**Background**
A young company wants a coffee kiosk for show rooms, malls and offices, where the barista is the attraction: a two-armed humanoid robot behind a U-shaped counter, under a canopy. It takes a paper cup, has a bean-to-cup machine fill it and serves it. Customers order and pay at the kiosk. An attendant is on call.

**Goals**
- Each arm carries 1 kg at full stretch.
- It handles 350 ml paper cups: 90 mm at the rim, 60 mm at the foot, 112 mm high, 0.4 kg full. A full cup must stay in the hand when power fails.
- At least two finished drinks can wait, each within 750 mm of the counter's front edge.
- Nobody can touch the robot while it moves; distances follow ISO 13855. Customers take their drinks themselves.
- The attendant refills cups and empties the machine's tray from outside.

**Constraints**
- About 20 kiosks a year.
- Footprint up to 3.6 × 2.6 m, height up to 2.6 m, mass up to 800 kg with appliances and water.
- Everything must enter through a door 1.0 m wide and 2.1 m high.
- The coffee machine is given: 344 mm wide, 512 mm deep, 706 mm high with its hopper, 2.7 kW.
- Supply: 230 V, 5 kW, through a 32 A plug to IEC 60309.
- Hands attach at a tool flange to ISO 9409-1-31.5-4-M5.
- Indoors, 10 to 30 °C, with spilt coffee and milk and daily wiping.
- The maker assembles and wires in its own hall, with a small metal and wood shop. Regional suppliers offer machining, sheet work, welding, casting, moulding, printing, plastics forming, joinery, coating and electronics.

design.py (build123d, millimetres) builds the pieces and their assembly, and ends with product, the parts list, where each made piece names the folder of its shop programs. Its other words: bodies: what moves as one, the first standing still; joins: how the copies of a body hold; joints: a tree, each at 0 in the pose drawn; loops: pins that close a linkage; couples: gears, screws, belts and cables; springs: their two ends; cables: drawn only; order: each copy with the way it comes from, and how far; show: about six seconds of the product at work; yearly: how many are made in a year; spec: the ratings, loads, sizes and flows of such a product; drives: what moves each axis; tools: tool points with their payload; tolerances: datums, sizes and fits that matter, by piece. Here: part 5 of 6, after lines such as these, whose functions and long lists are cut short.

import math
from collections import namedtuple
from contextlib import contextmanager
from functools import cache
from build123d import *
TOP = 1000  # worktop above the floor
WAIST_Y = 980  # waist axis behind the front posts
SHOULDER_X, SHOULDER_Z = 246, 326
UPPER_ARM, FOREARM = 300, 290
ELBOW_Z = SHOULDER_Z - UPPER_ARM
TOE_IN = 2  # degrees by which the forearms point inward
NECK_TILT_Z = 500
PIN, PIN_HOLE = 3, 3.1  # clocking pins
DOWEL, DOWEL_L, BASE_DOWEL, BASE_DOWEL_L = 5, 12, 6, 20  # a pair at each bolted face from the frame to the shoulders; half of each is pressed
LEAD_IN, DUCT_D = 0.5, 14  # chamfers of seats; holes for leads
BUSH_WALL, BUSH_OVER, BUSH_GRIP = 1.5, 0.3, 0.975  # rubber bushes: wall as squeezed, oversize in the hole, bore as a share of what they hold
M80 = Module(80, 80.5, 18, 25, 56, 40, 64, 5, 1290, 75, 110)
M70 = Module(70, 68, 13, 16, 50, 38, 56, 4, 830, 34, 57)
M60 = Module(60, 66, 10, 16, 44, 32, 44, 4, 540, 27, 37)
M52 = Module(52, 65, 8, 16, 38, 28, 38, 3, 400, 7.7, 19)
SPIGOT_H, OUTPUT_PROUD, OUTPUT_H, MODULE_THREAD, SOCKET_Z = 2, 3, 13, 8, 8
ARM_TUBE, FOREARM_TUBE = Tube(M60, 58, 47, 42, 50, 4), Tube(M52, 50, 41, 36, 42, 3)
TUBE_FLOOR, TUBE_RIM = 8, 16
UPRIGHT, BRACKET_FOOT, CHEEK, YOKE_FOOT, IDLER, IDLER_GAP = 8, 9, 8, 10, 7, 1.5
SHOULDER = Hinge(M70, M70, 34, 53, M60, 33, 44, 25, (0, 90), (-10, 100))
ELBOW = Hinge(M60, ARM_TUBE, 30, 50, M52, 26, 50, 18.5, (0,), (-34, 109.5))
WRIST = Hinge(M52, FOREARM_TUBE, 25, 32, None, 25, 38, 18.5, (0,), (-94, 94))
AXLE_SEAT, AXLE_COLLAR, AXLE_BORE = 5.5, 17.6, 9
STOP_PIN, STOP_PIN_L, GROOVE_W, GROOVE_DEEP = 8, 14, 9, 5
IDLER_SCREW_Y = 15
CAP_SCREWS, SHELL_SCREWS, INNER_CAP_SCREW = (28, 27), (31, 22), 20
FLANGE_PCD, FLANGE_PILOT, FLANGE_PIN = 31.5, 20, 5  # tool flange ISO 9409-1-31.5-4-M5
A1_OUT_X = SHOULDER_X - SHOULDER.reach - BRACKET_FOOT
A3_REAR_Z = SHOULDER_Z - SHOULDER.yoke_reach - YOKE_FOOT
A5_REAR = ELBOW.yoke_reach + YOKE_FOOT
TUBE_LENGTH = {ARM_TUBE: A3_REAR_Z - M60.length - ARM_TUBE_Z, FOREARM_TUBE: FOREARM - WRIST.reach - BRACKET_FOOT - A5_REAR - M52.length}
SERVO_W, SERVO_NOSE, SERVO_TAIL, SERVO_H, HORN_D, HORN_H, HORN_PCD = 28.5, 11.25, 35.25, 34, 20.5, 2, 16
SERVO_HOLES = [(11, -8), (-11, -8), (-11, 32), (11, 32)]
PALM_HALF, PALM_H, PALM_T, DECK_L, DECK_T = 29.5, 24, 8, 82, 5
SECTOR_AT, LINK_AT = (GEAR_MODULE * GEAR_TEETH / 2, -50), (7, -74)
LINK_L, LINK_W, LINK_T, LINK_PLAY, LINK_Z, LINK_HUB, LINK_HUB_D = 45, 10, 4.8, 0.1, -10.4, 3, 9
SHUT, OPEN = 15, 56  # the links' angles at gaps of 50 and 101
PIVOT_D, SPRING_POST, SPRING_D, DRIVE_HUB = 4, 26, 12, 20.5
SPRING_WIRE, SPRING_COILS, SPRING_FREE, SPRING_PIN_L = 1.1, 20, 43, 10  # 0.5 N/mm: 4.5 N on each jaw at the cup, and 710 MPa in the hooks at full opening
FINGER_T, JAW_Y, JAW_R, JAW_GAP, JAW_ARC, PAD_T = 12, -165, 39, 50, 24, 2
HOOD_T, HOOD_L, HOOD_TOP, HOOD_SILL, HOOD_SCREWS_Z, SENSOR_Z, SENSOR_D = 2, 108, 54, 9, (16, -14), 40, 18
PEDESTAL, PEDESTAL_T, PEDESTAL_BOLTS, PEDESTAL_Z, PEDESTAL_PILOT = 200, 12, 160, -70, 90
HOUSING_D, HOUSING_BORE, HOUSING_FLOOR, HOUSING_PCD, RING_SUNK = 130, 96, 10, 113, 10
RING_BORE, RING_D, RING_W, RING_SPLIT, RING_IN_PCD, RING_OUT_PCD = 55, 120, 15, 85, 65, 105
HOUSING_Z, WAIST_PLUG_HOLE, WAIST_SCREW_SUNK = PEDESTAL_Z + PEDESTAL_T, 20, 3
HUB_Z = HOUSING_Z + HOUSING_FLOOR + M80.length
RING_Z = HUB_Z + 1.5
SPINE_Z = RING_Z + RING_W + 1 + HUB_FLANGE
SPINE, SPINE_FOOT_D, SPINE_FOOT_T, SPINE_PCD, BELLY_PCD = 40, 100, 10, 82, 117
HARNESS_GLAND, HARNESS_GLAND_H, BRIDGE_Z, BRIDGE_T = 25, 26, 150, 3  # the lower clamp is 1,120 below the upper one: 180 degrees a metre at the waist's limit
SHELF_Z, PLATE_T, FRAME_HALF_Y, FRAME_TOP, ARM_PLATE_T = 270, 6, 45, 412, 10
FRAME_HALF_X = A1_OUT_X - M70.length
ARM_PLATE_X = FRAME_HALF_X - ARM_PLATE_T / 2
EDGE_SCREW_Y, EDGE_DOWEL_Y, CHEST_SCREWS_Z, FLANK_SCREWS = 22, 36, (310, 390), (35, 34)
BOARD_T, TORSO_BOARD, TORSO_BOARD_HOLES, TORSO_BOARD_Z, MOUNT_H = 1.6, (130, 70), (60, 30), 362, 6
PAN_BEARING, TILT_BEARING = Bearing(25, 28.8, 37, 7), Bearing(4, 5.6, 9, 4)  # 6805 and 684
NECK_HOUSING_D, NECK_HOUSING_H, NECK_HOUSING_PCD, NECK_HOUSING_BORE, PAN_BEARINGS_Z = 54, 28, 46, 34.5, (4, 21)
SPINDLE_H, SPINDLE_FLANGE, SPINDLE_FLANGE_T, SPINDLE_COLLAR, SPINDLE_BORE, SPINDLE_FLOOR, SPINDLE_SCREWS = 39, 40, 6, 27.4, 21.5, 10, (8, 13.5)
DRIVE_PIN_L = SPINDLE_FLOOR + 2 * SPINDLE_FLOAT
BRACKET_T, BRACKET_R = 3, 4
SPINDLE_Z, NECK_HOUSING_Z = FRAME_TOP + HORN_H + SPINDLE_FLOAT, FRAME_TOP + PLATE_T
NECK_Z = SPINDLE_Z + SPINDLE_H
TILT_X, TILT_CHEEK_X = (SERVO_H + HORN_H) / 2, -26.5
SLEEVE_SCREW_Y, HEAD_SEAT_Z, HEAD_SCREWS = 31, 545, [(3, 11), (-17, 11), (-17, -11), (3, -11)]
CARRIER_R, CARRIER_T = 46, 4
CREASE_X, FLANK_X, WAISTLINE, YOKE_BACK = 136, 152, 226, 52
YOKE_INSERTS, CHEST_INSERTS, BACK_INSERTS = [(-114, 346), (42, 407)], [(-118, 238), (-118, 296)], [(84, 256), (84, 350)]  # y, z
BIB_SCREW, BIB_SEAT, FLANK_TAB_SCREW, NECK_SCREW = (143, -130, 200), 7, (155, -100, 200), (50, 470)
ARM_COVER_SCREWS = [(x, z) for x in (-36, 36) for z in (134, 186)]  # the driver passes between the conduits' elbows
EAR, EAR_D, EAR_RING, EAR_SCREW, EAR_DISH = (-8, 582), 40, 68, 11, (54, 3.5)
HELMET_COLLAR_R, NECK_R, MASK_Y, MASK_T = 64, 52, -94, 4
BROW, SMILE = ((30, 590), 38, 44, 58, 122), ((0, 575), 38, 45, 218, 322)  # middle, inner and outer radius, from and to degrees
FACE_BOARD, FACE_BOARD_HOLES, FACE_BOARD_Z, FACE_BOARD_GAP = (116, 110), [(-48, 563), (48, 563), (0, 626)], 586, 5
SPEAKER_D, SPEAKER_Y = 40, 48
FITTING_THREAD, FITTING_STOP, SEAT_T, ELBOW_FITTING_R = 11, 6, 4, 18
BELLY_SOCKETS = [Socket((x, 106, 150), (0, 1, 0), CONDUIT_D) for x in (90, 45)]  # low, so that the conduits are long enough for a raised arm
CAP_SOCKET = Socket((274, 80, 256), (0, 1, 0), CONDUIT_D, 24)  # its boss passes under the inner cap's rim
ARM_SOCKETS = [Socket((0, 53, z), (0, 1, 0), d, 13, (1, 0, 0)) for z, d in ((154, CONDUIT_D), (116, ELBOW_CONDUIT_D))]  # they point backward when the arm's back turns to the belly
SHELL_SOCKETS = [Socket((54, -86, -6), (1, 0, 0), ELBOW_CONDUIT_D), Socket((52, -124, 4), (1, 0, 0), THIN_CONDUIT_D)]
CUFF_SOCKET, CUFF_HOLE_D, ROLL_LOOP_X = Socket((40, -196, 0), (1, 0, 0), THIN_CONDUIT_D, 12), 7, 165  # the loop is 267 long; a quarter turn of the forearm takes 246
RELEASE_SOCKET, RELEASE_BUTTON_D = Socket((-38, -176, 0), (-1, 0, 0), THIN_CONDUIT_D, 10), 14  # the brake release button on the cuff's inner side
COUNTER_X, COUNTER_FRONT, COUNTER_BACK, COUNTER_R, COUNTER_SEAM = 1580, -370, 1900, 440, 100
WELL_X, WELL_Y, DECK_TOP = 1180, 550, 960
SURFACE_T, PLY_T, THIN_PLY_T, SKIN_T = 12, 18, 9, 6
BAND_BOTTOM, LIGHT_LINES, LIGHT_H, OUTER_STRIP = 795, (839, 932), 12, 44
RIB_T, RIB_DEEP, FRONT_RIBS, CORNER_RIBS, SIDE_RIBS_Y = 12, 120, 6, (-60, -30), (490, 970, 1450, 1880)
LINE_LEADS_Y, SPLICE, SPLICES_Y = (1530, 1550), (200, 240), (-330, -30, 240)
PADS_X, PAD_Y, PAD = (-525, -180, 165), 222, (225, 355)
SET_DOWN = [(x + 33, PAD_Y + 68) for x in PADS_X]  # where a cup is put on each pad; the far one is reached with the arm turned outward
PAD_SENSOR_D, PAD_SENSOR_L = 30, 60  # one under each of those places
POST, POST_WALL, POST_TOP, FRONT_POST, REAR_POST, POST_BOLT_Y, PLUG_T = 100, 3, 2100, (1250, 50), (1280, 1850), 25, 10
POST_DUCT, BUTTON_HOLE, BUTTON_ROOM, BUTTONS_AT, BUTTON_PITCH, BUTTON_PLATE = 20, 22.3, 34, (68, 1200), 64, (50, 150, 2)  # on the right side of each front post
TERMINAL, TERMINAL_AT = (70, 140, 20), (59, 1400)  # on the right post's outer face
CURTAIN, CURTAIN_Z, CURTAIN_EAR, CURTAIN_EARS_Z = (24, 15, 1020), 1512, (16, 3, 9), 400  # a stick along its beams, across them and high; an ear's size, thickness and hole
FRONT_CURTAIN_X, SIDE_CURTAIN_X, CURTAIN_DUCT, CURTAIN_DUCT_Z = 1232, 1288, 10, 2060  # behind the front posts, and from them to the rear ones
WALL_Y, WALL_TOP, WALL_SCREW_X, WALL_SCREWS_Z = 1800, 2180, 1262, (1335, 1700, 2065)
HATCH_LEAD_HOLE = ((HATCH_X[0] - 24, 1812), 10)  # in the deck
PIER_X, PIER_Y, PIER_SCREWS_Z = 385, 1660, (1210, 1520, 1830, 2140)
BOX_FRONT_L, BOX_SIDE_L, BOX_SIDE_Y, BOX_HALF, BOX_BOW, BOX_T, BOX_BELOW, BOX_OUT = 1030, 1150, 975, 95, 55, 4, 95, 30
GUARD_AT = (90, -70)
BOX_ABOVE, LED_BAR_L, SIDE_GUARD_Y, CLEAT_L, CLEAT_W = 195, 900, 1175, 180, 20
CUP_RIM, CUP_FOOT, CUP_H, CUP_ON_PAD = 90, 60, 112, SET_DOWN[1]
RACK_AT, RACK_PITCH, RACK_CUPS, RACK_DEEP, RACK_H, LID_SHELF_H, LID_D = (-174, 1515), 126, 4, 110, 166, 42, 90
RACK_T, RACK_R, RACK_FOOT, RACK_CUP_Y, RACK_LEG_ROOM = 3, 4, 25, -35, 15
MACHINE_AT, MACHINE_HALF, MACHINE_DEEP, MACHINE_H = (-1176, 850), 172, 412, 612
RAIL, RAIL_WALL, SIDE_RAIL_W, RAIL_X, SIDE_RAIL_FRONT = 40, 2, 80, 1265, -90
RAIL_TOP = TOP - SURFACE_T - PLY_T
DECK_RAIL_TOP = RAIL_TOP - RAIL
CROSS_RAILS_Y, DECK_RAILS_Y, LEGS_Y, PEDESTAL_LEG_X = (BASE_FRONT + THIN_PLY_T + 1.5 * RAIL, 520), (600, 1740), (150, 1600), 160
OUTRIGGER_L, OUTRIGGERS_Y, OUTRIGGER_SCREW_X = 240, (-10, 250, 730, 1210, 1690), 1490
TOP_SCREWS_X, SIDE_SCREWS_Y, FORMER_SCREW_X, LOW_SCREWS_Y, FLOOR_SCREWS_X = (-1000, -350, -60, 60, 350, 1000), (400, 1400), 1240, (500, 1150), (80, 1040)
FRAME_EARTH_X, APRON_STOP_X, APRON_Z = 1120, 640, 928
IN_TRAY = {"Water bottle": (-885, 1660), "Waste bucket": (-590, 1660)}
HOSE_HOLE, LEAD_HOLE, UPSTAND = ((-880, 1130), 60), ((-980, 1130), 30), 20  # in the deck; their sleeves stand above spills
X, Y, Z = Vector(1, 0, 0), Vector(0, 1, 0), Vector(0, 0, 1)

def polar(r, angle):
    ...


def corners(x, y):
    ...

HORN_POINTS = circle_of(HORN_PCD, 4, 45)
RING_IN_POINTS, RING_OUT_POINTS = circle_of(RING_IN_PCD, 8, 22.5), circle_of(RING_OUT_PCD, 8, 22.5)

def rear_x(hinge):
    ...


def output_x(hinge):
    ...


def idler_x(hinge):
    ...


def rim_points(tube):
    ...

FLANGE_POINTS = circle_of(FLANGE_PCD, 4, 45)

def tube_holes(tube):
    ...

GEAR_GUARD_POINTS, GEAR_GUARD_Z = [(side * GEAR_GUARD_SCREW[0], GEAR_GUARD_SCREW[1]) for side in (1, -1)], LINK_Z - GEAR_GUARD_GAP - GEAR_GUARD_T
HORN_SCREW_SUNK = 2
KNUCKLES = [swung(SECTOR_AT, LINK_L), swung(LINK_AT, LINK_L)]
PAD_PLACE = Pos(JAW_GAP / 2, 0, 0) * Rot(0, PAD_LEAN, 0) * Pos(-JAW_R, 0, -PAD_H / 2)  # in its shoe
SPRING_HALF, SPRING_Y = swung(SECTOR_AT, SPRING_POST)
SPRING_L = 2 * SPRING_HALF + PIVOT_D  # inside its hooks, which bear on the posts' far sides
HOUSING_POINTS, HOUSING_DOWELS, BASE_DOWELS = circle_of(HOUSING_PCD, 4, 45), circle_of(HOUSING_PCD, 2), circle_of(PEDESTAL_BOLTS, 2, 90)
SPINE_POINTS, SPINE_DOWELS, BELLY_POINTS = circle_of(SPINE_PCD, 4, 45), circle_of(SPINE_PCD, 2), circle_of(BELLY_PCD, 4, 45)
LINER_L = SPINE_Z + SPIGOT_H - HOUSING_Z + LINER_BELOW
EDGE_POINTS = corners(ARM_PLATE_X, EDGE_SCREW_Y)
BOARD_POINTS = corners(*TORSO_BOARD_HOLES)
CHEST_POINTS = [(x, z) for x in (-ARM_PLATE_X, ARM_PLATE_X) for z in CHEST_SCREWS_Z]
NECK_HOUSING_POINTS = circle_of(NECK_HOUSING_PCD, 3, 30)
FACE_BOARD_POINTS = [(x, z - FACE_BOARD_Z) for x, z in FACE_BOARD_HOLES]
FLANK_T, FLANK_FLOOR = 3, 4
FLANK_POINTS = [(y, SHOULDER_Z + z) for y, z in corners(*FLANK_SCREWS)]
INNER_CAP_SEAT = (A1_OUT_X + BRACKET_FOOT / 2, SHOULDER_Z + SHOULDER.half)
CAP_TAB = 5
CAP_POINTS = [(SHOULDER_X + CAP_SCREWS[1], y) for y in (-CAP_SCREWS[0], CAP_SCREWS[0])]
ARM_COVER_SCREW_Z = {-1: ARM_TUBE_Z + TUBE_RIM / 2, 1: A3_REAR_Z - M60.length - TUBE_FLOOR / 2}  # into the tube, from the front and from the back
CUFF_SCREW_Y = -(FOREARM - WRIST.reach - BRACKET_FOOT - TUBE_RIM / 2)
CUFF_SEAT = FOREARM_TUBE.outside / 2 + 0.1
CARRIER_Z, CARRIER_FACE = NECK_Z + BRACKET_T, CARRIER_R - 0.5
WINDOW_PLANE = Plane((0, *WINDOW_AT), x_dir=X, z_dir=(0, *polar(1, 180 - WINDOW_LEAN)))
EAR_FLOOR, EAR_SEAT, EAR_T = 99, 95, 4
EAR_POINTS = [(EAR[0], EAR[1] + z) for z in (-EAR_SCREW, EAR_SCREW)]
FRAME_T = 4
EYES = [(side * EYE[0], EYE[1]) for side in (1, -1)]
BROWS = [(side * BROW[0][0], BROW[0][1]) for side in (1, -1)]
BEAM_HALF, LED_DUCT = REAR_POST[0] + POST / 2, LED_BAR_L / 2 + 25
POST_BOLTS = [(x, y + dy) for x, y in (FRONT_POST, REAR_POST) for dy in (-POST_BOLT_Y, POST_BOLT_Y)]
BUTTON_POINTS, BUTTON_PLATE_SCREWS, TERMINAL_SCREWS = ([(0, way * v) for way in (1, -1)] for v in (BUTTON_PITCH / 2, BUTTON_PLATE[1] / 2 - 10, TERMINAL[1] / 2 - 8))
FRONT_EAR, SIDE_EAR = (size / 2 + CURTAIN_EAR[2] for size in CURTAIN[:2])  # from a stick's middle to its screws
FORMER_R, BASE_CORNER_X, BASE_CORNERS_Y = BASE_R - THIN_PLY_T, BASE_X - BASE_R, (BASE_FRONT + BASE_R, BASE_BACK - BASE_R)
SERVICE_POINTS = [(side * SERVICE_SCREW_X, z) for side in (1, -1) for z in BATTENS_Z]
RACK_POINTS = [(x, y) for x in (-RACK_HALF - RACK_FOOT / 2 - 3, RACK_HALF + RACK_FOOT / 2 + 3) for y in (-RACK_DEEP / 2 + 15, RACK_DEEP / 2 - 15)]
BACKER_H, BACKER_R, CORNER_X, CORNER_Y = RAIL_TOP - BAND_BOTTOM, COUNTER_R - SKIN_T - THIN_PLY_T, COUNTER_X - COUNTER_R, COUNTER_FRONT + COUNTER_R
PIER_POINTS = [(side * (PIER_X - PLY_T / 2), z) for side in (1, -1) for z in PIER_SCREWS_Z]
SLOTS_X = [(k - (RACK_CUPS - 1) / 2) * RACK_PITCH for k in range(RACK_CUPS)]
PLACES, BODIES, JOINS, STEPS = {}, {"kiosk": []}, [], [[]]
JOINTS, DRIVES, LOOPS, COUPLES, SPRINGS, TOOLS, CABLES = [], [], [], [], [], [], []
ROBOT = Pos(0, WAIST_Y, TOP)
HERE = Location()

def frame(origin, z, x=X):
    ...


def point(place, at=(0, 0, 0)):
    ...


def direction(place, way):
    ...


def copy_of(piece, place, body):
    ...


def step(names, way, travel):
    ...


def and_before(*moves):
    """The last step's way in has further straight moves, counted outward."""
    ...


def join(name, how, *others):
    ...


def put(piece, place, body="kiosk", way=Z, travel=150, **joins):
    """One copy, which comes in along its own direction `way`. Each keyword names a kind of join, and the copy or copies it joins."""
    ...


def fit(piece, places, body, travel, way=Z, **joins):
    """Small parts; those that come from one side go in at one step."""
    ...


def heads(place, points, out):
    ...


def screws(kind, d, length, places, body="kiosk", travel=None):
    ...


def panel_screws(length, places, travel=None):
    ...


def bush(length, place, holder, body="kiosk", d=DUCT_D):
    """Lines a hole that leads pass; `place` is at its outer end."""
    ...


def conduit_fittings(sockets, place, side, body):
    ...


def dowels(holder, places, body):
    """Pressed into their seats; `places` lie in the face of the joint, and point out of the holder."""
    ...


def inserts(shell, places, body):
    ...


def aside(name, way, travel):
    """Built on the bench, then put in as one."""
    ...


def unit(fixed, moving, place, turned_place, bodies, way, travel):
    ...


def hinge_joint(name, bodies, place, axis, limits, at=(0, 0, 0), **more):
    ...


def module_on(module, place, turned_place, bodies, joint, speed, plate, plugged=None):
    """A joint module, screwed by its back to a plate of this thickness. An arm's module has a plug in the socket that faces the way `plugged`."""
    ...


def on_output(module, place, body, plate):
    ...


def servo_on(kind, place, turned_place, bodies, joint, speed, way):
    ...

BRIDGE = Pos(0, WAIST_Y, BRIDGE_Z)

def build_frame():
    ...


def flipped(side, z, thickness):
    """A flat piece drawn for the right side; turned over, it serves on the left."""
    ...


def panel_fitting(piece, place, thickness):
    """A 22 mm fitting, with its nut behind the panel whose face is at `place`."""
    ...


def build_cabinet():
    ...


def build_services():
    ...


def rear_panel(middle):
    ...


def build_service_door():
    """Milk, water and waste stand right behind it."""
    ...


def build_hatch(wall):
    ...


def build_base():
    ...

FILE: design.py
def build_counter():
    """Deck, worktops and pads are bedded in silicone, which lets the acrylic move; wide joints give it room at the posts."""
    subdeck = put("Subdeck", Pos(0, 0, DECK_RAIL_TOP), travel=200)
    for y in DECK_RAILS_Y:
        panel_screws(16, heads(HERE, [(x, y, DECK_RAIL_TOP - RAIL_WALL) for x in TOP_SCREWS_X], -Z), 60)
    deck = put("Deck", Pos(0, 0, DECK_TOP - SURFACE_T), travel=200, glue=subdeck)
    for at, d in (HOSE_HOLE, LEAD_HOLE):
        bush(UPSTAND + SURFACE_T + PLY_T, Pos(*at, DECK_TOP + UPSTAND), deck, d=d)
    bush(UPSTAND + SURFACE_T, Pos(*HATCH_LEAD_HOLE[0], DECK_TOP + UPSTAND), deck, d=HATCH_LEAD_HOLE[1])
    put("Level sensor", frame((*IN_TRAY["Waste bucket"], DECK_RAIL_TOP), -Z), travel=30, glue=subdeck)
    fronts = {side: put(piece, Pos(0, 0, RAIL_TOP)) for side, piece in ((1, "Right subtop"), (-1, "Left subtop"))}
    sides = {side: put("Side subtop", flipped(side, RAIL_TOP, PLY_T), way=Z * side) for side in (1, -1)}
    for y in CROSS_RAILS_Y:
        panel_screws(16, heads(HERE, [(x, y, RAIL_TOP - RAIL_WALL) for x in TOP_SCREWS_X], -Z), 60)
    for side in (1, -1):
        panel_screws(55, heads(HERE, [(side * RAIL_X, y, RAIL_TOP - RAIL) for y in SIDE_SCREWS_Y], -Z))
        panel_screws(16, heads(HERE, [(side * OUTRIGGER_SCREW_X, y, RAIL_TOP - RAIL_WALL) for y in OUTRIGGERS_Y], -Z), 60)
    for y in SPLICES_Y:
        put("Splice", Pos(-SPLICE[0] / 2, y, RAIL_TOP - PLY_T), way=-Z, travel=50, glue=list(fronts.values()))
    for x, y in SET_DOWN:
        sleeve = bush(PLY_T, frame((x, y, RAIL_TOP), -Z), fronts[math.copysign(1, x)], d=PAD_SENSOR_D + 2 * BUSH_WALL)
        put("Pad sensor", Pos(x, y, RAIL_TOP + PLY_T - PAD_SENSOR_L), way=-Z, travel=60, press=sleeve)
    put("Front lipping", frame((-WELL_X, WELL_Y, DECK_TOP), -Y), way=Y, glue=[deck, *fronts.values()])
    for side in (1, -1):
        put("Side lipping", frame((side * WELL_X + SKIN_T * (side - 1) / 2, WELL_Y, DECK_TOP), X, Y), way=Y, glue=[deck, sides[side]])
    put("Front worktop", Pos(0, 0, TOP - SURFACE_T), glue=list(fronts.values()))
    for side in (1, -1):
        put("Side worktop", flipped(side, TOP - SURFACE_T, SURFACE_T), way=Z * side, glue=sides[side])
    for x in PADS_X:
        put("Pad", Pos(x, PAD_Y, TOP - SURFACE_T), glue=fronts[math.copysign(1, x)])
    return deck, fronts, sides


def build_band(fronts, sides):
    def rib(x, y, inward, subtop):
        return put("Rib", Pos(x, y, RAIL_TOP) * Rot(0, 0, inward) * frame((0, RIB_T / 2, 0), -Y), way=-X, glue=subtop)

    places = [CORNER_X * (2 * k / (FRONT_RIBS - 1) - 1) for k in range(FRONT_RIBS)]
    front_ribs = [rib(x, CORNER_Y - BACKER_R, 90, fronts[math.copysign(1, x)]) for x in places]
    front = [put("Front backer", frame((-CORNER_X, CORNER_Y - BACKER_R, BAND_BOTTOM), -Y), glue=front_ribs)]
    backers = {}
    for side, first in ((1, front_ribs[-1]), (-1, front_ribs[0])):
        ribs = [rib(side * (CORNER_X + x), CORNER_Y + y, 90 + side * (90 + angle), fronts[side]) for angle in (*CORNER_RIBS, 0) for x, y in [polar(BACKER_R - 0.05 * bool(angle), angle)]]
        front.append(put("Corner backer", Pos(side * CORNER_X, CORNER_Y, BAND_BOTTOM) * Rot(0, 0, -90 if side > 0 else 180), way=(X + Y).normalized(), glue=[first, *ribs]))
        ribs = ribs[-1:] + [rib(side * (CORNER_X + BACKER_R), y, 90 + side * 90, sides[side]) for y in SIDE_RIBS_Y]
        backers[side] = put("Side backer", frame((side * (CORNER_X + BACKER_R) + THIN_PLY_T * (side - 1) / 2, CORNER_Y, BAND_BOTTOM), X, Y), way=Z * side, glue=ribs)
    for piece, z in (("Outer", BAND_BOTTOM), ("Middle", LIGHT_LINES[0] + LIGHT_H), ("Outer", LIGHT_LINES[1] + LIGHT_H)):
        put(f"{piece} band", Pos(0, 0, z), way=-Y, travel=500, glue=front)
        for side in (1, -1):
            put(f"{piece} side band", frame((side * COUNTER_X - SKIN_T * (side + 1) / 2, COUNTER_SEAM + 1, z), X, Y), way=Z * side, glue=backers[side])
    for z in LIGHT_LINES:
        put("Light line", Pos(0, 0, z), way=-Y, travel=2400, glue=[*front, *backers.values()])


def button_plate(side):
    return frame((side * FRONT_POST[0] + POST / 2, *BUTTONS_AT), X, Y)


TERMINAL_PLACE = frame((FRONT_POST[0] + POST / 2, *TERMINAL_AT), X, Y)
CURTAIN_Y = (FRONT_POST[1] + POST / 2, REAR_POST[1] - POST / 2)  # the faces that carry the sticks


def build_curtain(piece, place, ear):
    put(piece, place, travel=30)
    screws("Button", 4, 8, [place * Pos(ear, y, CURTAIN_EAR[1]) for y in (-CURTAIN_EARS_Z, CURTAIN_EARS_Z)])

def build_posts():
    for side, name, pieces in ((1, "right", ("Order post", "Rear post")), (-1, "left", ("Front post", "Left rear post"))):
        for piece, (x, y), facing, face, out, joint in zip(pieces, (FRONT_POST, REAR_POST), (-Y, -Y * side), CURTAIN_Y, (1, -1), ("Front joint", "Rear joint")):
            with aside(piece.lower(), [0, 0, 1], 100):
                post = put(piece, frame((side * x, y, RAIL_TOP), facing, Z))
                for z, way in ((RAIL_TOP, -Z), (POST_TOP - PLUG_T, Z)):
                    put("Post plug", Pos(side * x, y, z), way=way, travel=30, weld=post)
            seal = copy_of(joint, flipped(side, TOP - SURFACE_T, SURFACE_T), "kiosk")
            STEPS[-1].append({"put": [seal], "in_place": "poured"})
            join(seal, "glue", post, f"Side worktop-{1 if side > 0 else 2}", *["Front worktop-1"] * (out > 0))
            bush(50, frame((side * x, y, RAIL_TOP - RAIL), -Z), f"Side rail-{1 if side > 0 else 2}", d=POST_DUCT)
            if piece != "Front post":
                bush(13, Pos(side * x, y, POST_TOP + POST_WALL), latest("Post plug"), d=POST_DUCT)
            bush(6, frame((side * SIDE_CURTAIN_X, face + 1.5 * out, CURTAIN_DUCT_Z), Y * out), post, d=CURTAIN_DUCT)
            build_curtain("Side curtain", frame((side * SIDE_CURTAIN_X, face, CURTAIN_Z), Y * out, -X * side * out), SIDE_EAR)
            if out > 0:
                build_curtain("Front curtain", frame((side * FRONT_CURTAIN_X, face, CURTAIN_Z), Y, X * side), FRONT_EAR)
            else:
                fit("Rivet nut M5", heads(HERE, [(side * WALL_SCREW_X, WALL_Y, z) for z in WALL_SCREWS_Z], -Y), "kiosk", 16, crimp=post)
            if piece == "Order post":
                bush(6, TERMINAL_PLACE * Pos(0, 0, 1.5), post)
                put("Order terminal", TERMINAL_PLACE, travel=30)
                screws("Cap", 4, 12, [TERMINAL_PLACE * Pos(u, v, 6) for u, v in TERMINAL_SCREWS], travel=32)
        plate, t = button_plate(side), BUTTON_PLATE[2]
        with aside(f"buttons {name}", [1, 0, 0], 70):
            put("Button plate", plate)
            for piece, (u, v) in zip(("Stop button", "Reset button" if side > 0 else "Release switch"), BUTTON_POINTS):
                panel_fitting(piece, plate * Pos(u, v, t), t)
        screws("Button", 4, 8, [plate * Pos(u, v, t) for u, v in BUTTON_PLATE_SCREWS])
        screws("Cap", 10, 55, heads(HERE, [(side * x, y, RAIL_TOP - RAIL) for x, y in POST_BOLTS], -Z))


def build_canopy(deck):
    walls = {}
    for side, piece in ((1, "Wall panel"), (-1, "Hatch wall")):
        walls[side] = put(piece, frame((0, WALL_Y - PLY_T * (1 - side) / 2, 0), -Y * side, X * side), way=Y, glue=deck)
        screws("Button", 5, 30, heads(HERE, [(side * WALL_SCREW_X, WALL_Y - PLY_T, z) for z in WALL_SCREWS_Z], -Y))
        put("Pier side", frame((side * (PIER_X - PLY_T / 2) - PLY_T / 2, PIER_Y + PLY_T, 0), X, Y), way=Y, glue=[walls[side], deck])
    build_hatch(walls[-1])
    put("Pier front", frame((0, PIER_Y + PLY_T, 0), -Y), way=Y)
    panel_screws(38, heads(HERE, [(x, PIER_Y, z) for x, z in PIER_POINTS], -Y))
    z, end = POST_TOP + POST / 2, BEAM_HALF
    with aside("canopy", [0, 0, 1], 150):
        front = put("Front beam", Pos(-end, FRONT_POST[1], z))
        beams = {side: put("Side beam", frame((side * REAR_POST[0], POST, z), Z, Y), way=X, weld=front) for side in (1, -1)}
    screws("Cap", 10, 16, [Pos(side * x, y, POST_TOP + POST_WALL) for side in (1, -1) for x, y in POST_BOLTS], travel=120)
    for side in (1, -1):
        put("Beam cap", frame((side * end, FRONT_POST[1], z), Z, X * side), way=X, travel=30, glue=front)
        put("Beam cap", frame((side * REAR_POST[0], COUNTER_BACK, z), Z, Y), way=X, travel=30, glue=beams[side])
    boxes = [("Front", BOX_FRONT_L, Pos(0, FRONT_POST[1], z), front)] + [("Side", BOX_SIDE_L, Pos(side * REAR_POST[0], BOX_SIDE_Y, z) * Rot(0, 0, side * 90), beams[side]) for side in (1, -1)]
    for kind, length, middle, beam in boxes:
        box = middle * Pos(0, -BOX_OUT, 0)
        bush(6, middle * Pos(LED_DUCT * (-1 if beam == beams[-1] else 1), 0, POST / 2 + 1.5), beam)
        if kind == "Front":
            bush(6, middle * frame((GUARD_AT[0], -POST / 2 - 1.5, 0), -Y), beam)
        else:
            bush(6, frame((middle.position.X, SIDE_GUARD_Y, POST_TOP - 1.5), -Z), beam)
        put("LED bar", middle * Pos(0, 0, POST / 2), glue=beam)
        ends = [put(f"{part} box end", middle * frame((way * (length / 2 - 4) - half * BOX_T / 2, 0, 0), X * half, Y * half), way=X, glue=beam) for way in (1, -1) for half, part in ((1, "Inner"), (-1, "Outer"))]
        floor = put(f"{kind} box lid", box * Pos(0, 0, -BOX_BELOW), way=-Z, glue=ends)
        if kind == "Side":  # its radar looks through the acrylic
            x = middle.position.X
            put("Guard sensor", Pos(x, SIDE_GUARD_Y, z - BOX_BELOW + BOX_T), way=X * math.copysign(1, x), travel=200, glue=floor)
        back = put(f"{kind} box back", box * frame((-length / 2, BOX_HALF, BOX_T - BOX_BELOW), -Y), way=Y, travel=320, glue=[floor, *ends[::2]])
        face = put(f"{kind} box face", box * Pos(0, -BOX_HALF - BOX_BOW, BOX_T - BOX_BELOW), way=-Y, glue=floor)
        with aside(f"lid over {beam}", [0, 0, 1], 50):  # it lifts off for the LED bar
            lid = put(f"{kind} box lid", box * Pos(0, 0, BOX_ABOVE - BOX_T), rests=[back, face, *ends])
            for turn in (0, 180):
                put("Box cleat", box * Rot(0, 0, turn) * Pos(length / 2 - 7 - CLEAT_W, -CLEAT_L / 2, BOX_ABOVE - 2 * BOX_T), way=-Z, travel=20, glue=lid)
        if kind == "Front":
            put("Guard sensor", box * frame((*GUARD_AT, -BOX_BELOW), -Z), glue=floor)


MACHINE_PLACE, RACK, APRON = Pos(*MACHINE_AT, DECK_TOP), Pos(*RACK_AT, DECK_TOP), frame((0, COUNTER_BACK, 0), Y, -X)
CUP_PATH = Vector(MACHINE_AT[0] + MACHINE_DEEP + 76, MACHINE_AT[1], DECK_TOP + 126) - Vector(*CUP_ON_PAD, TOP)  # from the pad to the spout


def build_stations(deck, subtops):
    parts = [("body", HERE), ("back", HERE), ("front", HERE), ("hopper", Pos(0, 0, MACHINE_H)), ("canister", Pos(72, -30, MACHINE_H)), ("lock", frame((MACHINE_DEEP - 24, -MACHINE_HALF, 414), -Y)),
             ("nozzle", Pos(MACHINE_DEEP + 80, -30, 322))]
    machine = [copy_of(f"Coffee machine {part}", MACHINE_PLACE * place, "kiosk") for part, place in parts]
    step(machine, [0, 0, 1], 100)
    join(machine[0], "rests", deck)
    with aside("rack", [0, 0, 1], 100):
        rack = put("Cup rack", RACK)
        shelf = put("Lid shelf", RACK * Pos(0, 0, RACK_H), weld=rack)  # spot welded
        fit("Rack stay", [RACK * frame((x + (RACK_PITCH - RACK_T) / 2, 0, 0), X, Y) for x in SLOTS_X[:-1]], "kiosk", 20, -Y, weld=rack)
    panel_screws(25, [RACK * Pos(x, y, RACK_T) for x, y in RACK_POINTS])
    fit("Cup", [RACK * Pos(x, RACK_CUP_Y, RACK_H + 3 - CUP_H) for x in SLOTS_X], "kiosk", 110, -Y, rests=rack)
    fit("Lid", [RACK * Pos(x, RACK_CUP_Y, RACK_H + LID_SHELF_H) for x in SLOTS_X], "kiosk", 110, -Y, rests=shelf)
    put("Cup", Pos(*CUP_ON_PAD, TOP), "cup")
    JOINTS.append({"name": "cup", "type": "slide", "on": "kiosk", "moves": "cup", "at": [*CUP_ON_PAD, TOP], "axis": list(CUP_PATH.normalized()), "range": [0, round(CUP_PATH.length, 1)], "loose": True})
    with aside("apron", [0, 1, 0], 150):
        put("Rear apron", APRON, glue=[deck, *subtops])
        panel_fitting("Stop button", APRON * Pos(-APRON_STOP_X, APRON_Z, SKIN_T), SKIN_T)
    build_service_door()
    panel = rear_panel(BASE_CORNER_X / 2)
    put("Service panel", panel)
    screws("Button", 5, 20, [panel * Pos(x, z, THIN_PLY_T) for x, z in SERVICE_POINTS])


# ---- waist, torso and head
WAIST_MODULE = ROBOT * Pos(0, 0, HOUSING_Z + HOUSING_FLOOR)


def build_waist():
    housing, plate = ROBOT * Pos(0, 0, HOUSING_Z), ROBOT * Pos(0, 0, PEDESTAL_Z)
    with aside("pedestal", [0, 0, 1], 150):
        dowels(put("Waist housing", housing), heads(housing, [(x, y, 0) for x, y in HOUSING_DOWELS], -Z), "kiosk")
        module_on(M80, WAIST_MODULE, WAIST_MODULE, ("kiosk", "torso"), "waist", 60, HOUSING_FLOOR + SPIGOT_H - WAIST_SCREW_SUNK)
        ring = ROBOT * Pos(0, 0, RING_Z)
        unit("Roller ring outer", "Roller ring inner", ring, ring, ("kiosk", "torso"), Z, 20)
        screws("Cap", 5, 20, [ring * Pos(x, y, RING_W - 5.4) for x, y in RING_OUT_POINTS])
        put("Waist shim", ring * Pos(0, 0, RING_W), "torso", travel=20)
        hub = put("Waist hub", ROBOT * Pos(0, 0, HUB_Z), "torso", travel=30)
        dowels(hub, heads(ROBOT, [(x, y, SPINE_Z) for x, y in SPINE_DOWELS], Z), "torso")
        on_output(M80, WAIST_MODULE, "torso", 13)
        screws("Cap", 5, 16, [ROBOT * Pos(x, y, SPINE_Z - 5.4) for x, y in RING_IN_POINTS], "torso")
        put("Waist liner", ROBOT * Pos(0, 0, SPINE_Z + SPIGOT_H), "torso", travel=LINER_L + 5, press=hub)
        base = put("Pedestal plate", plate, way=-Z, travel=20)
        fit(f"Pin {BASE_DOWEL}x{BASE_DOWEL_L}", heads(plate, [(x, y, PEDESTAL_T) for x, y in BASE_DOWELS], -Z), "kiosk", BASE_DOWEL_L, press=base)
        screws("Cap", 6, 25, heads(plate, [(x, y, 0) for x, y in HOUSING_POINTS], -Z))
    bolts = corners(PEDESTAL_BOLTS / 2, PEDESTAL_BOLTS / 2)
    screws("Button", 10, 65, [plate * Pos(x, y, PEDESTAL_T) for x, y in bolts])
    fit("Lock nut M10", heads(plate, [(x, y, -RAIL) for x, y in bolts], -Z), "kiosk", 20)
    put("Harness gland", BRIDGE * Pos(0, 0, BRIDGE_T), travel=20)
    put("Cord gland nut", BRIDGE * frame((0, 0, 0), -Z), travel=20)
    hinge_joint("waist", ("kiosk", "torso"), ROBOT, Z, (-200, 200), (0, 0, HUB_Z))  # past half a turn, so that an arm reaches each cup of the rack


SIDES = {1: "left", -1: "right"}  # the robot's own
TORSO_BOARD_PLACE = ROBOT * frame((0, -FRAME_HALF_Y - PLATE_T, TORSO_BOARD_Z), -Y)


def swing_module(side):
    return ROBOT * frame((side * FRAME_HALF_X, 0, SHOULDER_Z), X * side, -Y)


def build_shell(piece, way, seats, sockets=()):
    """Glues a shell's halves together, and sets their inserts; `seats` are the left half's, each a point and the way out."""
    with aside(piece, list(way), 200):
        halves = {1: put(f"Left {piece}", ROBOT, "torso")}
        halves[-1] = put(f"Right {piece}", ROBOT, "torso", -X, 20, glue=halves[1])
        for side, half in halves.items():
            inserts(half, [ROBOT * Plane((side * x, y, z), z_dir=(side * out.X, out.Y, 0)).location for (x, y, z), out in seats], "torso")
            conduit_fittings(sockets, ROBOT, side, "torso")


def build_neck():
    put("Neck plate", ROBOT * Pos(0, 0, FRAME_TOP), "torso")
    servo_on("Neck", PAN_SERVO, PAN_SERVO, ("torso", "neck"), "neck pan", 90, -Z)
    screws("Cap", 2.5, 10, [ROBOT * Pos(x, y, NECK_HOUSING_Z) for x, y in SERVO_HOLES], "torso")
    with aside("pan bearings", [0, 0, 1], 30):
        put("Neck housing", ROBOT * Pos(0, 0, NECK_HOUSING_Z), "torso")
        lower, upper = (ROBOT * Pos(0, 0, NECK_HOUSING_Z + z) for z in PAN_BEARINGS_Z)
        rings = unit("Pan bearing inner ring", "Pan bearing outer ring", upper, upper, ("neck", "torso"), Z, 15)
        spindle = put("Neck spindle", ROBOT * Pos(0, 0, SPINDLE_Z), "neck", travel=45, press=rings[0])
        join(unit("Pan bearing inner ring", "Pan bearing outer ring", lower, lower, ("neck", "torso"), -Z, 20)[0], "press", spindle)
    fit("Drive pin", [PAN_SERVO * Pos(x, y, SERVO_H + HORN_H + DRIVE_PIN_L) for x, y in HORN_POINTS], "neck", 48)  # they centre the housing, whose screws are tightened afterwards
    screws("Cap", 3, 12, heads(ROBOT, [(x, y, FRAME_TOP) for x, y in NECK_HOUSING_POINTS], -Z), "torso")
    put("Neck bracket", ROBOT * Pos(0, 0, NECK_Z), "neck")
    screws("Cap", 3, 8, [ROBOT * Pos(x, y, NECK_Z + BRACKET_T) for x, y in corners(*SPINDLE_SCREWS)], "neck")
    servo_on("Neck", TILT_SERVO, TILT_SERVO, ("neck", "head"), "neck tilt", 60, Z)
    screws("Cap", 2.5, 6, heads(TILT_SERVO, [(x, y, -BRACKET_T) for x, y in SERVO_HOLES], -Z), "neck")
    fork = put("Head bracket", ROBOT * Pos(0, 0, NECK_TILT_Z), "head")
    screws("Cap", 2, 6, [TILT_SERVO * Pos(x, y, SERVO_H + HORN_H + BRACKET_T) for x, y in HORN_POINTS], "head")
    seat = ROBOT * frame((TILT_CHEEK_X + TILT_BEARING.w / 2, 0, NECK_TILT_Z), -X, Y)
    join(unit("Tilt bearing inner ring", "Tilt bearing outer ring", seat, seat, ("neck", "head"), Z, 12)[1], "press", fork)
    fit("Shoulder screw 4x8", heads(TILT_SERVO, [(0, 0, -BRACKET_T - 8)], -Z), "neck", 16)


def build_torso(deck):
    put("Waist collar", Pos(0, WAIST_Y, DECK_TOP), glue=deck)
    build_shell("belly", Z, [(BIB_SCREW, -Y), (FLANK_TAB_SCREW, X)], BELLY_SOCKETS)
    screws("Cap", 4, 12, [ROBOT * Pos(u, v, SPINE_Z + 4) for u, v in BELLY_POINTS], "torso")
    with aside("torso frame", [0, 0, 1], 200):
        foot = put("Spine foot", ROBOT * Pos(0, 0, SPINE_Z), "torso")
        tube = put("Spine tube", ROBOT * frame((0, 0, SPINE_Z + SPINE_FOOT_T), Y, Z), "torso", X, weld=foot)
        put("Spine shelf", ROBOT * Pos(0, 0, SHELF_Z), "torso", weld=tube)
        put("Harness gland", ROBOT * Pos(0, 0, SHELF_Z + PLATE_T), "torso", travel=20)
        for side, name in SIDES.items():
            plate = put("Arm plate", ROBOT * frame((side * ARM_PLATE_X - ARM_PLATE_T / 2, 0, SHOULDER_Z), X, Y), "torso", Y)
            dowels(plate, heads(ROBOT, [(side * ARM_PLATE_X, y, SHELF_Z + PLATE_T) for y in (-EDGE_DOWEL_Y, EDGE_DOWEL_Y)], -Z), "torso")
            screws("Cap", 5, 16, heads(ROBOT, [(side * ARM_PLATE_X, y, SHELF_Z) for y in (-EDGE_SCREW_Y, EDGE_SCREW_Y)], -Z), "torso")
            module_on(M70, swing_module(side), swing_module(side), ("torso", f"{name} shoulder"), f"{name} swing", 79, ARM_PLATE_T, Z)
        put("Chest plate", ROBOT * frame((0, -FRAME_HALF_Y, 0), -Y), "torso")
        screws("Cap", 5, 16, heads(ROBOT, [(x, -FRAME_HALF_Y - PLATE_T, z) for x, z in CHEST_POINTS], -Y), "torso")
        put("Board mount", TORSO_BOARD_PLACE, "torso")
        put("Torso board", TORSO_BOARD_PLACE * Pos(0, 0, MOUNT_H), "torso")
        screws("Cap", 3, 14, [TORSO_BOARD_PLACE * Pos(x, y, MOUNT_H + BOARD_T) for x, y in BOARD_POINTS], "torso")
    screws("Cap", 6, 20, [ROBOT * Pos(x, y, SPINE_Z + SPINE_FOOT_T) for x, y in SPINE_POINTS], "torso")
    with aside("neck", [0, 0, 1], 100):
        build_neck()
    screws("Cap", 5, 16, [ROBOT * Pos(x, y, FRAME_TOP + PLATE_T) for x, y in EDGE_POINTS], "torso")
    hinge_joint("neck pan", ("torso", "neck"), ROBOT, Z, (-60, 60), (0, 0, NECK_Z))
    hinge_joint("neck tilt", ("neck", "head"), ROBOT, X, (-20, 20), (TILT_X, 0, NECK_TILT_Z))
    for side, name in SIDES.items():
        flank = put(f"{name.title()} flank", ROBOT, "torso", X * side)
        screws("Cap", 4, 12, heads(ROBOT, [(side * (FRAME_HALF_X + FLANK_FLOOR), y, z) for y, z in FLANK_POINTS], X * side), "torso")
        put("Flank tab", ROBOT * frame((side * FLANK_TAB_SCREW[0] + FLANK_T * (side - 1) / 2, 0, 0), X, Y), "torso", Z * side, 40, glue=flank)
        screws("Button", 3, 8, heads(ROBOT, [(side * (FLANK_TAB_SCREW[0] + FLANK_T), *FLANK_TAB_SCREW[1:])], X * side), "torso")
    for piece, points, way in (("chest", CHEST_INSERTS, -Y), ("yoke", YOKE_INSERTS, Z), ("back", BACK_INSERTS, Y)):
        build_shell(piece, way, [((FLANK_X, y, z), X) for y, z in points])
        screws("Button", 3, 8, [p for side in SIDES for p in heads(ROBOT, [(side * (FLANK_X + FLANK_T), y, z) for y, z in points], X * side)], "torso")
    x, y, z = BIB_SCREW
    screws("Button", 3, 12, heads(ROBOT, [(x, y - BIB_SEAT, z), (-x, y - BIB_SEAT, z)], -Y), "torso")


PAN_SERVO = ROBOT * Pos(0, 0, FRAME_TOP - SERVO_H)
TILT_SERVO = ROBOT * frame((-TILT_X, 0, NECK_TILT_Z), X, -Y)
FACE_BOARD_PLACE = ROBOT * frame((0, MASK_Y + MASK_T + FACE_BOARD_GAP + BOARD_T, FACE_BOARD_Z), -Y)


def build_head():
    x, z = NECK_SCREW
    with aside("sleeve carrier", [0, 0, 1], 120):
        inserts(put("Sleeve carrier", ROBOT, "neck"), [p for side in SIDES for p in heads(ROBOT, [(side * CARRIER_FACE, 0, z)], X * side)], "neck")
    screws("Cap", 3, 8, [ROBOT * Pos(0, y, CARRIER_Z + CARRIER_T) for y in (-SLEEVE_SCREW_Y, SLEEVE_SCREW_Y)], "neck")
    put("Neck sleeve", ROBOT, "neck")
    screws("Button", 3, 8, [p for side in SIDES for p in heads(ROBOT, [(side * x, 0, z)], X * side)], "neck")
    with aside("face", [0, 0, 1], 100):
        mask = put("Head frame", ROBOT, "head")
        inserts(mask, heads(FACE_BOARD_PLACE, [(x, y, BOARD_T) for x, y in FACE_BOARD_POINTS], -Z), "head")
        inserts(mask, [p for side in SIDES for p in heads(ROBOT, [(side * EAR_SEAT, y, z) for y, z in EAR_POINTS], X * side)], "head")
        for piece, points in (("Eye guide", EYES), ("Brow guide", BROWS), ("Smile guide", [SMILE[0]])):
            fit(piece, [ROBOT * frame((x, MASK_Y + MASK_T, z), -Y) for x, z in points], "head", 15, glue=mask)
        put("Face board", FACE_BOARD_PLACE, "head", -Z, 50)
        and_before((0, 0, 200))
        screws("Button", 3, 6, heads(FACE_BOARD_PLACE, [(x, y, 0) for x, y in FACE_BOARD_POINTS], -Z), "head")
        put("Speaker", ROBOT * Pos(0, SPEAKER_Y, HEAD_SEAT_Z + FRAME_T), "head", glue=mask)
    screws("Cap", 3, 8, [ROBOT * Pos(x, y, HEAD_SEAT_Z + FRAME_T) for x, y in HEAD_SCREWS], "head")
    for side, name in SIDES.items():
        put(f"{name.title()} helmet", ROBOT, "head", X * side)
        put("Ear disc", ROBOT * frame((side * EAR_FLOOR, *EAR), X * side, Y), "head", travel=20)
        fit("Black screw M3x10", heads(ROBOT, [(side * (EAR_FLOOR + EAR_T / 2), y, z) for y, z in EAR_POINTS], X * side), "head", 15)
    put("Face window", ROBOT * WINDOW_PLANE.location, "head", glue=mask)


# ---- arms
def hinge_module(hinge, place, dowel):
    return place * frame((rear_x(hinge), 0, 0), X, Z * dowel)


def carried_module(hinge, place):
    return place * frame((0, 0, -hinge.yoke_reach - YOKE_FOOT), -Z)


def build_bracket(name, hinge, place, body, stop):
    """The bracket with its stub axle and stop pin; the module's back keeps the pin from working through."""
    bracket, back = put(f"{name} bracket", place, body), rear_x(hinge) - UPRIGHT
    put("Stub axle", place * frame((back, 0, 0), -X, Z), body, travel=20, press=bracket)
    put(f"Pin {STOP_PIN}x{STOP_PIN_L}", place * frame((rear_x(hinge), *polar(hinge.stop_r, stop - 90)), -X, Z), body, travel=20, press=bracket)


def close_fork(name, hinge, place, bodies, yoke, axle):
    """Screws the yoke to the output, and closes the fork with bearing and idler cheek."""
    on_output(hinge.module, hinge_module(hinge, place, -1), bodies[1], CHEEK - hinge.module.screw - 0.2)
    z, inner = -hinge.yoke_reach - YOKE_FOOT / 2, place * frame((idler_x(hinge), 0, 0), -X, Z)
    put(f"Pin {PIN}x8", place * frame((idler_x(hinge) + 4, 0, z), -X, Z), bodies[1], travel=15, press=yoke)
    rings = unit("Bearing inner ring", "Bearing outer ring", inner, inner, bodies, Z, 15)
    join(rings[0], "press", axle)
    put(f"{name} idler", place * Pos(idler_x(hinge), 0, 0), bodies[1], -X, 20)
    screws("Cap", 4, 10, heads(place, [(idler_x(hinge) - IDLER + 4, y, z) for y in (-IDLER_SCREW_Y, IDLER_SCREW_Y)], -X), bodies[1])


def latest(piece):
    return f"{piece}-{len(PLACES[piece])}"


def build_tube(piece, tube, module_place, body):
    place = module_place * Pos(0, 0, tube.module.length)
    link = put(piece, place, body, travel=20)
    on_output(tube.module, module_place, body, TUBE_FLOOR)
    put(f"Pin {PIN}x8", place * Pos(-tube.pcd / 2, 0, TUBE_LENGTH[tube] - 4), body, travel=15, press=link)
    for port in (bore for bore in tube_holes(tube) if bore.d == DUCT_D):
        bush(6, place * frame(Vector(port.at) - port.along, -port.along, Z), link, body)


def bracket_screws(hinge, place, body):
    screws("Cap", hinge.on.screw, 16, heads(place, [(x, y, hinge.reach) for x, y in rim_points(hinge.on)], -Z), body)


def build_gripper(name, hand):
    body = f"{name} hand"
    servo = hand * frame((*SECTOR_AT, DECK_T / 2 + SERVO_H), -Z, -X)
    servo_on("Grip", servo, hand * Pos(*SECTOR_AT) * Rot(0, 0, SHUT) * frame((0, 0, DECK_T / 2 + SERVO_H), -Z, -X), (body, f"{name} drive sector"), f"{name} grip", 64, -Z)
    screws("Cap", 2.5, 8, [servo * Pos(x, y, SERVO_H + DECK_T) for x, y in SERVO_HOLES], body)
    sectors, under = [], LINK_Z - LINK_PLAY
    for side, kind in ((1, "drive"), (-1, "idle")):
        sector, link, finger = f"{name} {kind} sector", f"{name} {kind} link", f"{name} {kind} finger"
        pivots = [(side * x, y) for x, y in (SECTOR_AT, LINK_AT)]
        knuckles = [(side * x, y) for x, y in KNUCKLES]
        levers = [hand * Pos(x, y, LINK_Z) * Rot(0, 0, side * SHUT) for x, y in pivots]
        sectors.append(put(f"{kind.title()} sector", levers[0], sector, -Z, 25))
        put("Finger link", levers[1], link, -Z, 25)
        if kind == "drive":
            screws("Cap", 2, 12, heads(levers[0], [(x, y, HORN_SCREW_SUNK) for x, y in HORN_POINTS], -Z), sector)
        fit("Shoulder screw 4x8", heads(hand, [(x, y, under) for x, y in pivots[kind == "drive":]], -Z), body, 16)
        fit(f"Shoulder screw 4x{SPRING_PIN_L}", heads(levers[0], [(0, -SPRING_POST, -SPRING_PIN_L)], -Z), sector, 18)
        jaw = hand * flipped(side, LINK_Z + LINK_T + LINK_PLAY, FINGER_T)
        blade = put("Finger", jaw, finger, -Y, 60)
        tip = hand * Pos(0, JAW_Y, LINK_Z + LINK_T + LINK_PLAY + FINGER_T / 2) * Rot(0, 0, 90 - side * 90)
        shoe = put("Jaw shoe", tip, finger, -Y * side, 45, glue=blade)
        put("Finger pad", tip * PAD_PLACE, finger, travel=35, glue=shoe)
        fit("Shoulder screw 4x5", heads(hand, [(x, y, under) for x, y in knuckles], -Z), finger, 13)
        travel = (0, OPEN - SHUT)
        hinge_joint(f"{name} grip" if kind == "drive" else sector, (body, sector), hand, Z * side, travel, (*pivots[0], LINK_Z + LINK_T / 2))
        hinge_joint(link, (body, link), hand, Z * side, travel, (*pivots[1], LINK_Z + LINK_T / 2))
        hinge_joint(finger, (sector, finger), hand, -Z * side, travel, (*knuckles[0], LINK_Z + LINK_T / 2))
        LOOPS.append({"between": [link, finger], "at": point(hand, (*knuckles[1], LINK_Z + LINK_T / 2)), "axis": direction(hand, Z)})
    COUPLES.append({"follows": f"{name} idle sector", "drive": f"{name} grip", "ratio": 1, "between": sectors[::-1]})
    put("Gear guard", hand, body, -Z, 25)  # the jaws are held shut on its lip, which centres it, while its screws are tightened
    screws("Cap", 3, 14, heads(hand, [(x, y, GEAR_GUARD_Z) for x, y in GEAR_GUARD_POINTS], -Z), body)
    z = LINK_Z - SPRING_PIN_L + SPRING_WIRE / 2  # its hooks lie against the posts' heads
    spring = put("Jaw spring", hand * frame((-SPRING_L / 2, SPRING_Y, z), X, Y), body, -Y, 20)
    SPRINGS.append({"copy": spring, "from": [f"{name} idle sector", point(hand, (-SPRING_L / 2, SPRING_Y, z))], "to": [f"{name} drive sector", point(hand, (SPRING_L / 2, SPRING_Y, z))]})
    with aside(f"{name} hood", direction(hand, Z), 90):
        put("Outer hood", hand, body)
        put("Inner hood", hand, body, Y, 120)
        eye = hand * frame((0, -HOOD_L, SENSOR_Z), -Y)
        put("Cup sensor", eye, body, travel=40)
        put("Sensor nut", eye * Pos(0, 0, -2 * HOOD_T - 4), body, -Z, 32)
    screws("Button", 3, 8, [p for side in SIDES for p in heads(hand, [(side * (PALM_HALF + HOOD_T), -PALM_T / 2, z) for z in HOOD_SCREWS_Z], X * side)], body)
    TOOLS.append({"on": latest("Palm"), "at": point(hand, (0, JAW_Y, 0)), "payload_kg": 1})


Arm = namedtuple("Arm", "shoulder spread upper elbow bent wrist hand")


def arm_frames(side):
    upper = ROBOT * Pos(side * SHOULDER_X, 0, 0) * Rot(0, 0, -side * TOE_IN)
    elbow, axis = upper * Pos(0, 0, ELBOW_Z), (side * SHOULDER_X, 0, SHOULDER_Z)
    bent = elbow * Rot(-90, 0, 0)
    return Arm(ROBOT * frame(axis, -X * side, -Y), ROBOT * frame(axis, Z, -Y), upper, elbow, bent, bent * Pos(0, 0, -FOREARM), elbow * Pos(0, -FOREARM - WRIST.yoke_reach - YOKE_FOOT, 0))

def build_arm(side):
    name, arm = SIDES[side], arm_frames(side)
    shoulder, spread, upper, elbow, forearm, hand = (f"{name} {link}" for link in ("shoulder", "shoulder yoke", "upper arm", "elbow yoke", "forearm", "hand"))
    twist, roll = arm.upper * frame((0, 0, A3_REAR_Z), -Z), carried_module(ELBOW, arm.bent)

    with aside(f"{name} shoulder bracket", [side, 0, 0], 60):
        build_bracket("Shoulder", SHOULDER, arm.shoulder, shoulder, SHOULDER.pins[side < 0])
    on_output(M70, swing_module(side), shoulder, BRACKET_FOOT)
    module_on(M70, hinge_module(SHOULDER, arm.shoulder, 1), hinge_module(SHOULDER, arm.spread, -1), (shoulder, spread), f"{name} spread", 79, UPRIGHT - 4.2, -Z)
    with aside(f"{name} shoulder yoke", direction(arm.spread, X), 12):
        yoke = put("Shoulder yoke", arm.spread, spread)
        module_on(M60, carried_module(SHOULDER, arm.spread), twist, (spread, upper), f"{name} twist", 132, YOKE_FOOT, X * side)
        build_tube("Upper arm tube", ARM_TUBE, twist, upper)
    close_fork("Shoulder", SHOULDER, arm.spread, (shoulder, spread), yoke, latest("Stub axle"))
    with aside(f"{name} cap", [side, 0, 0], 80):
        put(f"{name.title()} cap", ROBOT, spread)
        conduit_fittings([CAP_SOCKET], ROBOT, side, spread)
    screws("Cap", 3, 12, heads(ROBOT, [(side * x, y, A3_REAR_Z - CAP_TAB) for x, y in CAP_POINTS], -Z), spread)
    cap = ROBOT * Rot(0, 0, 90 - side * 90)
    put("Inner cap", cap, shoulder, travel=200)
    screws("Button", 3, 10, [cap * Pos(INNER_CAP_SEAT[0], y, INNER_CAP_SEAT[1] + 4) for y in (-INNER_CAP_SCREW, INNER_CAP_SCREW)], shoulder)

    with aside(f"{name} elbow bracket", [0, 0, -1], 20):
        build_bracket("Elbow", ELBOW, arm.elbow, upper, 0)
    axle = latest("Stub axle")
    bracket_screws(ELBOW, arm.elbow, upper)
    module_on(M60, hinge_module(ELBOW, arm.elbow, 1), hinge_module(ELBOW, arm.bent, -1), (upper, elbow), f"{name} elbow", 132, UPRIGHT - 4.2, Y)
    with aside(f"{name} arm cover", direction(arm.upper, -Y), 120):
        front = put("Arm cover front", arm.upper, upper)
        inserts(front, heads(arm.upper, [(x, 0, z) for x, z in ARM_COVER_SCREWS], Y), upper)
    with aside(f"{name} arm back", direction(arm.upper, Y), 80):
        put("Arm cover back", arm.upper, upper)
        conduit_fittings(ARM_SOCKETS, arm.upper, side, upper)
    screws("Button", 3, 12, [p for way, z in ARM_COVER_SCREW_Z.items() for p in heads(arm.upper, [(0, way * (ARM_TUBE.outside / 2 + 6), z)], Y * way)], upper)
    screws("Cap", 3, 10, heads(arm.upper, [(x, 5, z) for x, z in ARM_COVER_SCREWS], Y), upper)
    with aside(f"{name} lower arm", direction(arm.elbow, X), 12):
        yoke = put("Elbow yoke", arm.bent, elbow)
        module_on(M52, roll, roll, (elbow, forearm), f"{name} roll", 132, YOKE_FOOT, -Z)
        build_tube("Forearm tube", FOREARM_TUBE, roll, forearm)
        with aside(f"{name} forearm shell", direction(arm.elbow, -Y), 200):
            shell = put(f"{name.title()} forearm shell", arm.elbow, elbow)
            inserts(shell, heads(arm.elbow, [(x, -A5_REAR, z) for x, z in corners(*SHELL_SCREWS)], Y), elbow)
            conduit_fittings(SHELL_SOCKETS, arm.elbow, side, elbow)
        screws("Cap", 3, 14, heads(arm.elbow, [(x, -ELBOW.yoke_reach, z) for x, z in corners(*SHELL_SCREWS)], Y), elbow)
        with aside(f"{name} cuff", direction(arm.elbow, -Y), 100):
            put("Cuff", arm.elbow * Rot(0, 90 - side * 90, 0), forearm)
            conduit_fittings([CUFF_SOCKET], arm.elbow, side, forearm)
            button = arm.elbow * frame((side * RELEASE_SOCKET.at[0], *RELEASE_SOCKET.at[1:]), -X * side, Z)
            put("Button nut", button * frame((0, 0, -SEAT_T), -Z), forearm, travel=22)
            put("Release button", button, forearm, travel=FITTING_THREAD + 4)
        screws("Button", 3, 10, [p for way in (1, -1) for p in heads(arm.elbow, [(0, CUFF_SCREW_Y, way * (CUFF_SEAT + 4))], Z * way)], forearm)
        with aside(f"{name} wrist bracket", direction(arm.elbow, -Y), 20):
            build_bracket("Wrist", WRIST, arm.wrist, forearm, 0)
        bracket_screws(WRIST, arm.wrist, forearm)
        module_on(M52, hinge_module(WRIST, arm.wrist, 1), hinge_module(WRIST, arm.wrist, -1), (forearm, hand), f"{name} wrist", 206, UPRIGHT - 3.2, Z)
        flange = put("Wrist yoke", arm.wrist, hand, X, 12)
        close_fork("Wrist", WRIST, arm.wrist, (forearm, hand), flange, latest("Stub axle"))
        bush(15, arm.wrist * frame((rear_x(WRIST) - SPIGOT_H - 15, 0, 0), -X, Z), latest("Stub axle"), forearm, AXLE_BORE)
        bush(CHEEK - SPIGOT_H, arm.wrist * frame((output_x(WRIST) + CHEEK, 0, 0), X, Z), flange, hand, M52.spigot)
        put(f"Pin {FLANGE_PIN}x10", arm.hand * frame((FLANGE_PCD / 2, 6, 0), -Y), hand, travel=15, press=flange)
        put("Palm", arm.hand, hand, -Y, 20)
        screws("Cap", 5, 16, heads(arm.hand, [(x, -PALM_T, z) for x, z in FLANGE_POINTS], -Y), hand)
        build_gripper(name, arm.hand)
    and_before((0, -150, 0), (0, 0, 700))
    close_fork("Elbow", ELBOW, arm.bent, (upper, elbow), yoke, axle)

    # The spread and the bent elbow meet a stop pin 1 degree past their ends, before their covers touch; the wrist and the stretched elbow, about 5 degrees past theirs.
    # Swing, twist and roll, like the waist, have only their drivers' limits.
    raised = {f"{name} swing": 110}  # the forearm and the hand fold downward only once the arm is off the counter
    hinge_joint(f"{name} swing", ("torso", shoulder), ROBOT, -X, (-45, 135), (side * A1_OUT_X, 0, SHOULDER_Z))
    hinge_joint(f"{name} spread", (shoulder, spread), arm.spread, X * side, (-10, 100))
    hinge_joint(f"{name} twist", (spread, upper), arm.upper, Z * side, (TOE_IN - 90, TOE_IN + 90), (0, 0, A3_REAR_Z - M60.length))
    hinge_joint(f"{name} elbow", (upper, elbow), arm.elbow, -X, (-120, 20), after=raised)
    hinge_joint(f"{name} roll", (elbow, forearm), roll, Z, (-90, 90), (0, 0, M52.length))
    hinge_joint(f"{name} wrist", (forearm, hand), arm.wrist, -X, (-90, 90), after=raised)


build_frame()
build_waist()
build_services()
deck_copy, front_subtops, side_subtops = build_counter()
build_cabinet()
build_posts()
build_base()
build_band(front_subtops, side_subtops)
build_torso(deck_copy)
build_head()
for arm_side in SIDES:
    build_arm(arm_side)
build_canopy(deck_copy)
build_stations(deck_copy, side_subtops.values())

# ================================================================ electrics
# 230 V 32 A: plug and fixed cord of 3 x 4 mm2, main switch, 30 mA breaker; 16 A through the mains contactor for coffee machine and pump, 16 A for the four supplies, 6 A for the milk cooler.
#   All of it is shut in the steel cabinet, which a filter fan cools. The earth block takes the cord's earth core to the three appliances, the four supplies, and a stud each on the cabinet, its cover, the mounting plate and the frame.
# 48 V 40 A: two 960 W supplies in parallel with their brake choppers, both contactors in series, then the fuse block: 6 A for the waist (0.75 mm2), 32 A for the torso board (two cores of 4 mm2).
#   The board fuses each plug: 4 A for swing, spread and twist (0.5 mm2), 7.5 A for elbow, roll and wrist together (0.75 mm2). All 13 modules at their peak take 37 A with their brakes.
#   The modules have their drivers, encoders and brakes inside. The waist and each arm have a CAN bus of 500 kbit/s, terminated at the computer and at the last module; the motion monitor is on all three.
#   The torso's four leads are robot cable for a twist of 180 degrees a metre. They hang free between the clamps on bridge and spine shelf, so no twist reaches the board's latching plugs.
# 24 V 15 A: 360 W supply (1.5 mm2) and fuses of 3 A (0.5 mm2): each light line; the LED bars; the cabinet's fan; the safety controller with the motion monitor, the coils, the light curtains and the radars; the computer with
#   the pad sensors, the level sensor and the order terminal.
# 12 V 10 A: 120 W supply, and three cores of 1.5 mm2 to the torso board: one through the servo relay, fused there with 3 A each for the neck and the grippers; one steady, with 1 A for the face; and the return.
#   The four servos have their drivers and encoders inside and share one serial bus with the face board, which drives the LEDs and the speaker. Each cup sensor hangs on its gripper's lead.
# Guard: three light curtains that see a finger close the front and both sides between the posts, and the hatch has a switch in its hinge. The robot and the cup stay inside; the terminal and
#   the buttons are outside. A broken beam makes the safety controller open the servo relay and, by safe messages, stop the axes and hold them under power. So a drink is taken while the robot stands.
#   The motion monitor works out jaws, cup and elbows from the modules' safe positions, and keeps them so far from the beams (ISO 13855; a 14 mm curtain needs no allowance for reach):
#     at full speed, which takes 0.3 s to stop: 500, so behind y = 610 and within 750 of the middle line; under 250 mm/s, 0.1 s: 200, so behind y = 310; under 80 mm/s, 0.06 s: 120, and never before y = 235;
#     always under z = 1800, out of reach over the curtains. A cup is set down with its rim at y = 245. A breach of these limits acts as a stop button does.
#   The radars count only while all axes stand, and their field ends at the curtains: work goes on by itself 2 s after the beams are clear, unless they find someone inside. The hatch needs a reset.
# Stop: a button on a yellow plate on each front post, one facing the pads and one under the terminal, and one at the back, two channels each, brake the axes on a ramp; then the contactors cut 48 V,
#   coffee machine and pump, the servo relay opens, and the modules' brakes close. The jaw springs go on holding a full cup. The reset key is on the right front post, in view of the whole well.
# Brake release: the key on the left front post closes the 48 V contactors alone, with the drivers' torque safely off; the servo relay stays open. The brakes of one arm and the waist then open
#   only while the button on that arm's cuff, an input of its wrist module, is held by the hand that carries the arm; the shorted windings damp it.
# Water: bottle, pump and machine; milk from the cooler; waste to the bucket, whose level sensor stops sales before it is full. The valves are inside the machine.
# Leads are threaded through the hollow shafts and conduits with their contacts crimped on; the plugs' housings click on afterwards, and come off with a pin tool.
LEAD, GREY_LEAD, EARTH, HOSE, CONDUIT = "black rubber", "grey rubber", "#7fa81e plastic", "white silicone", "#101012 plastic"
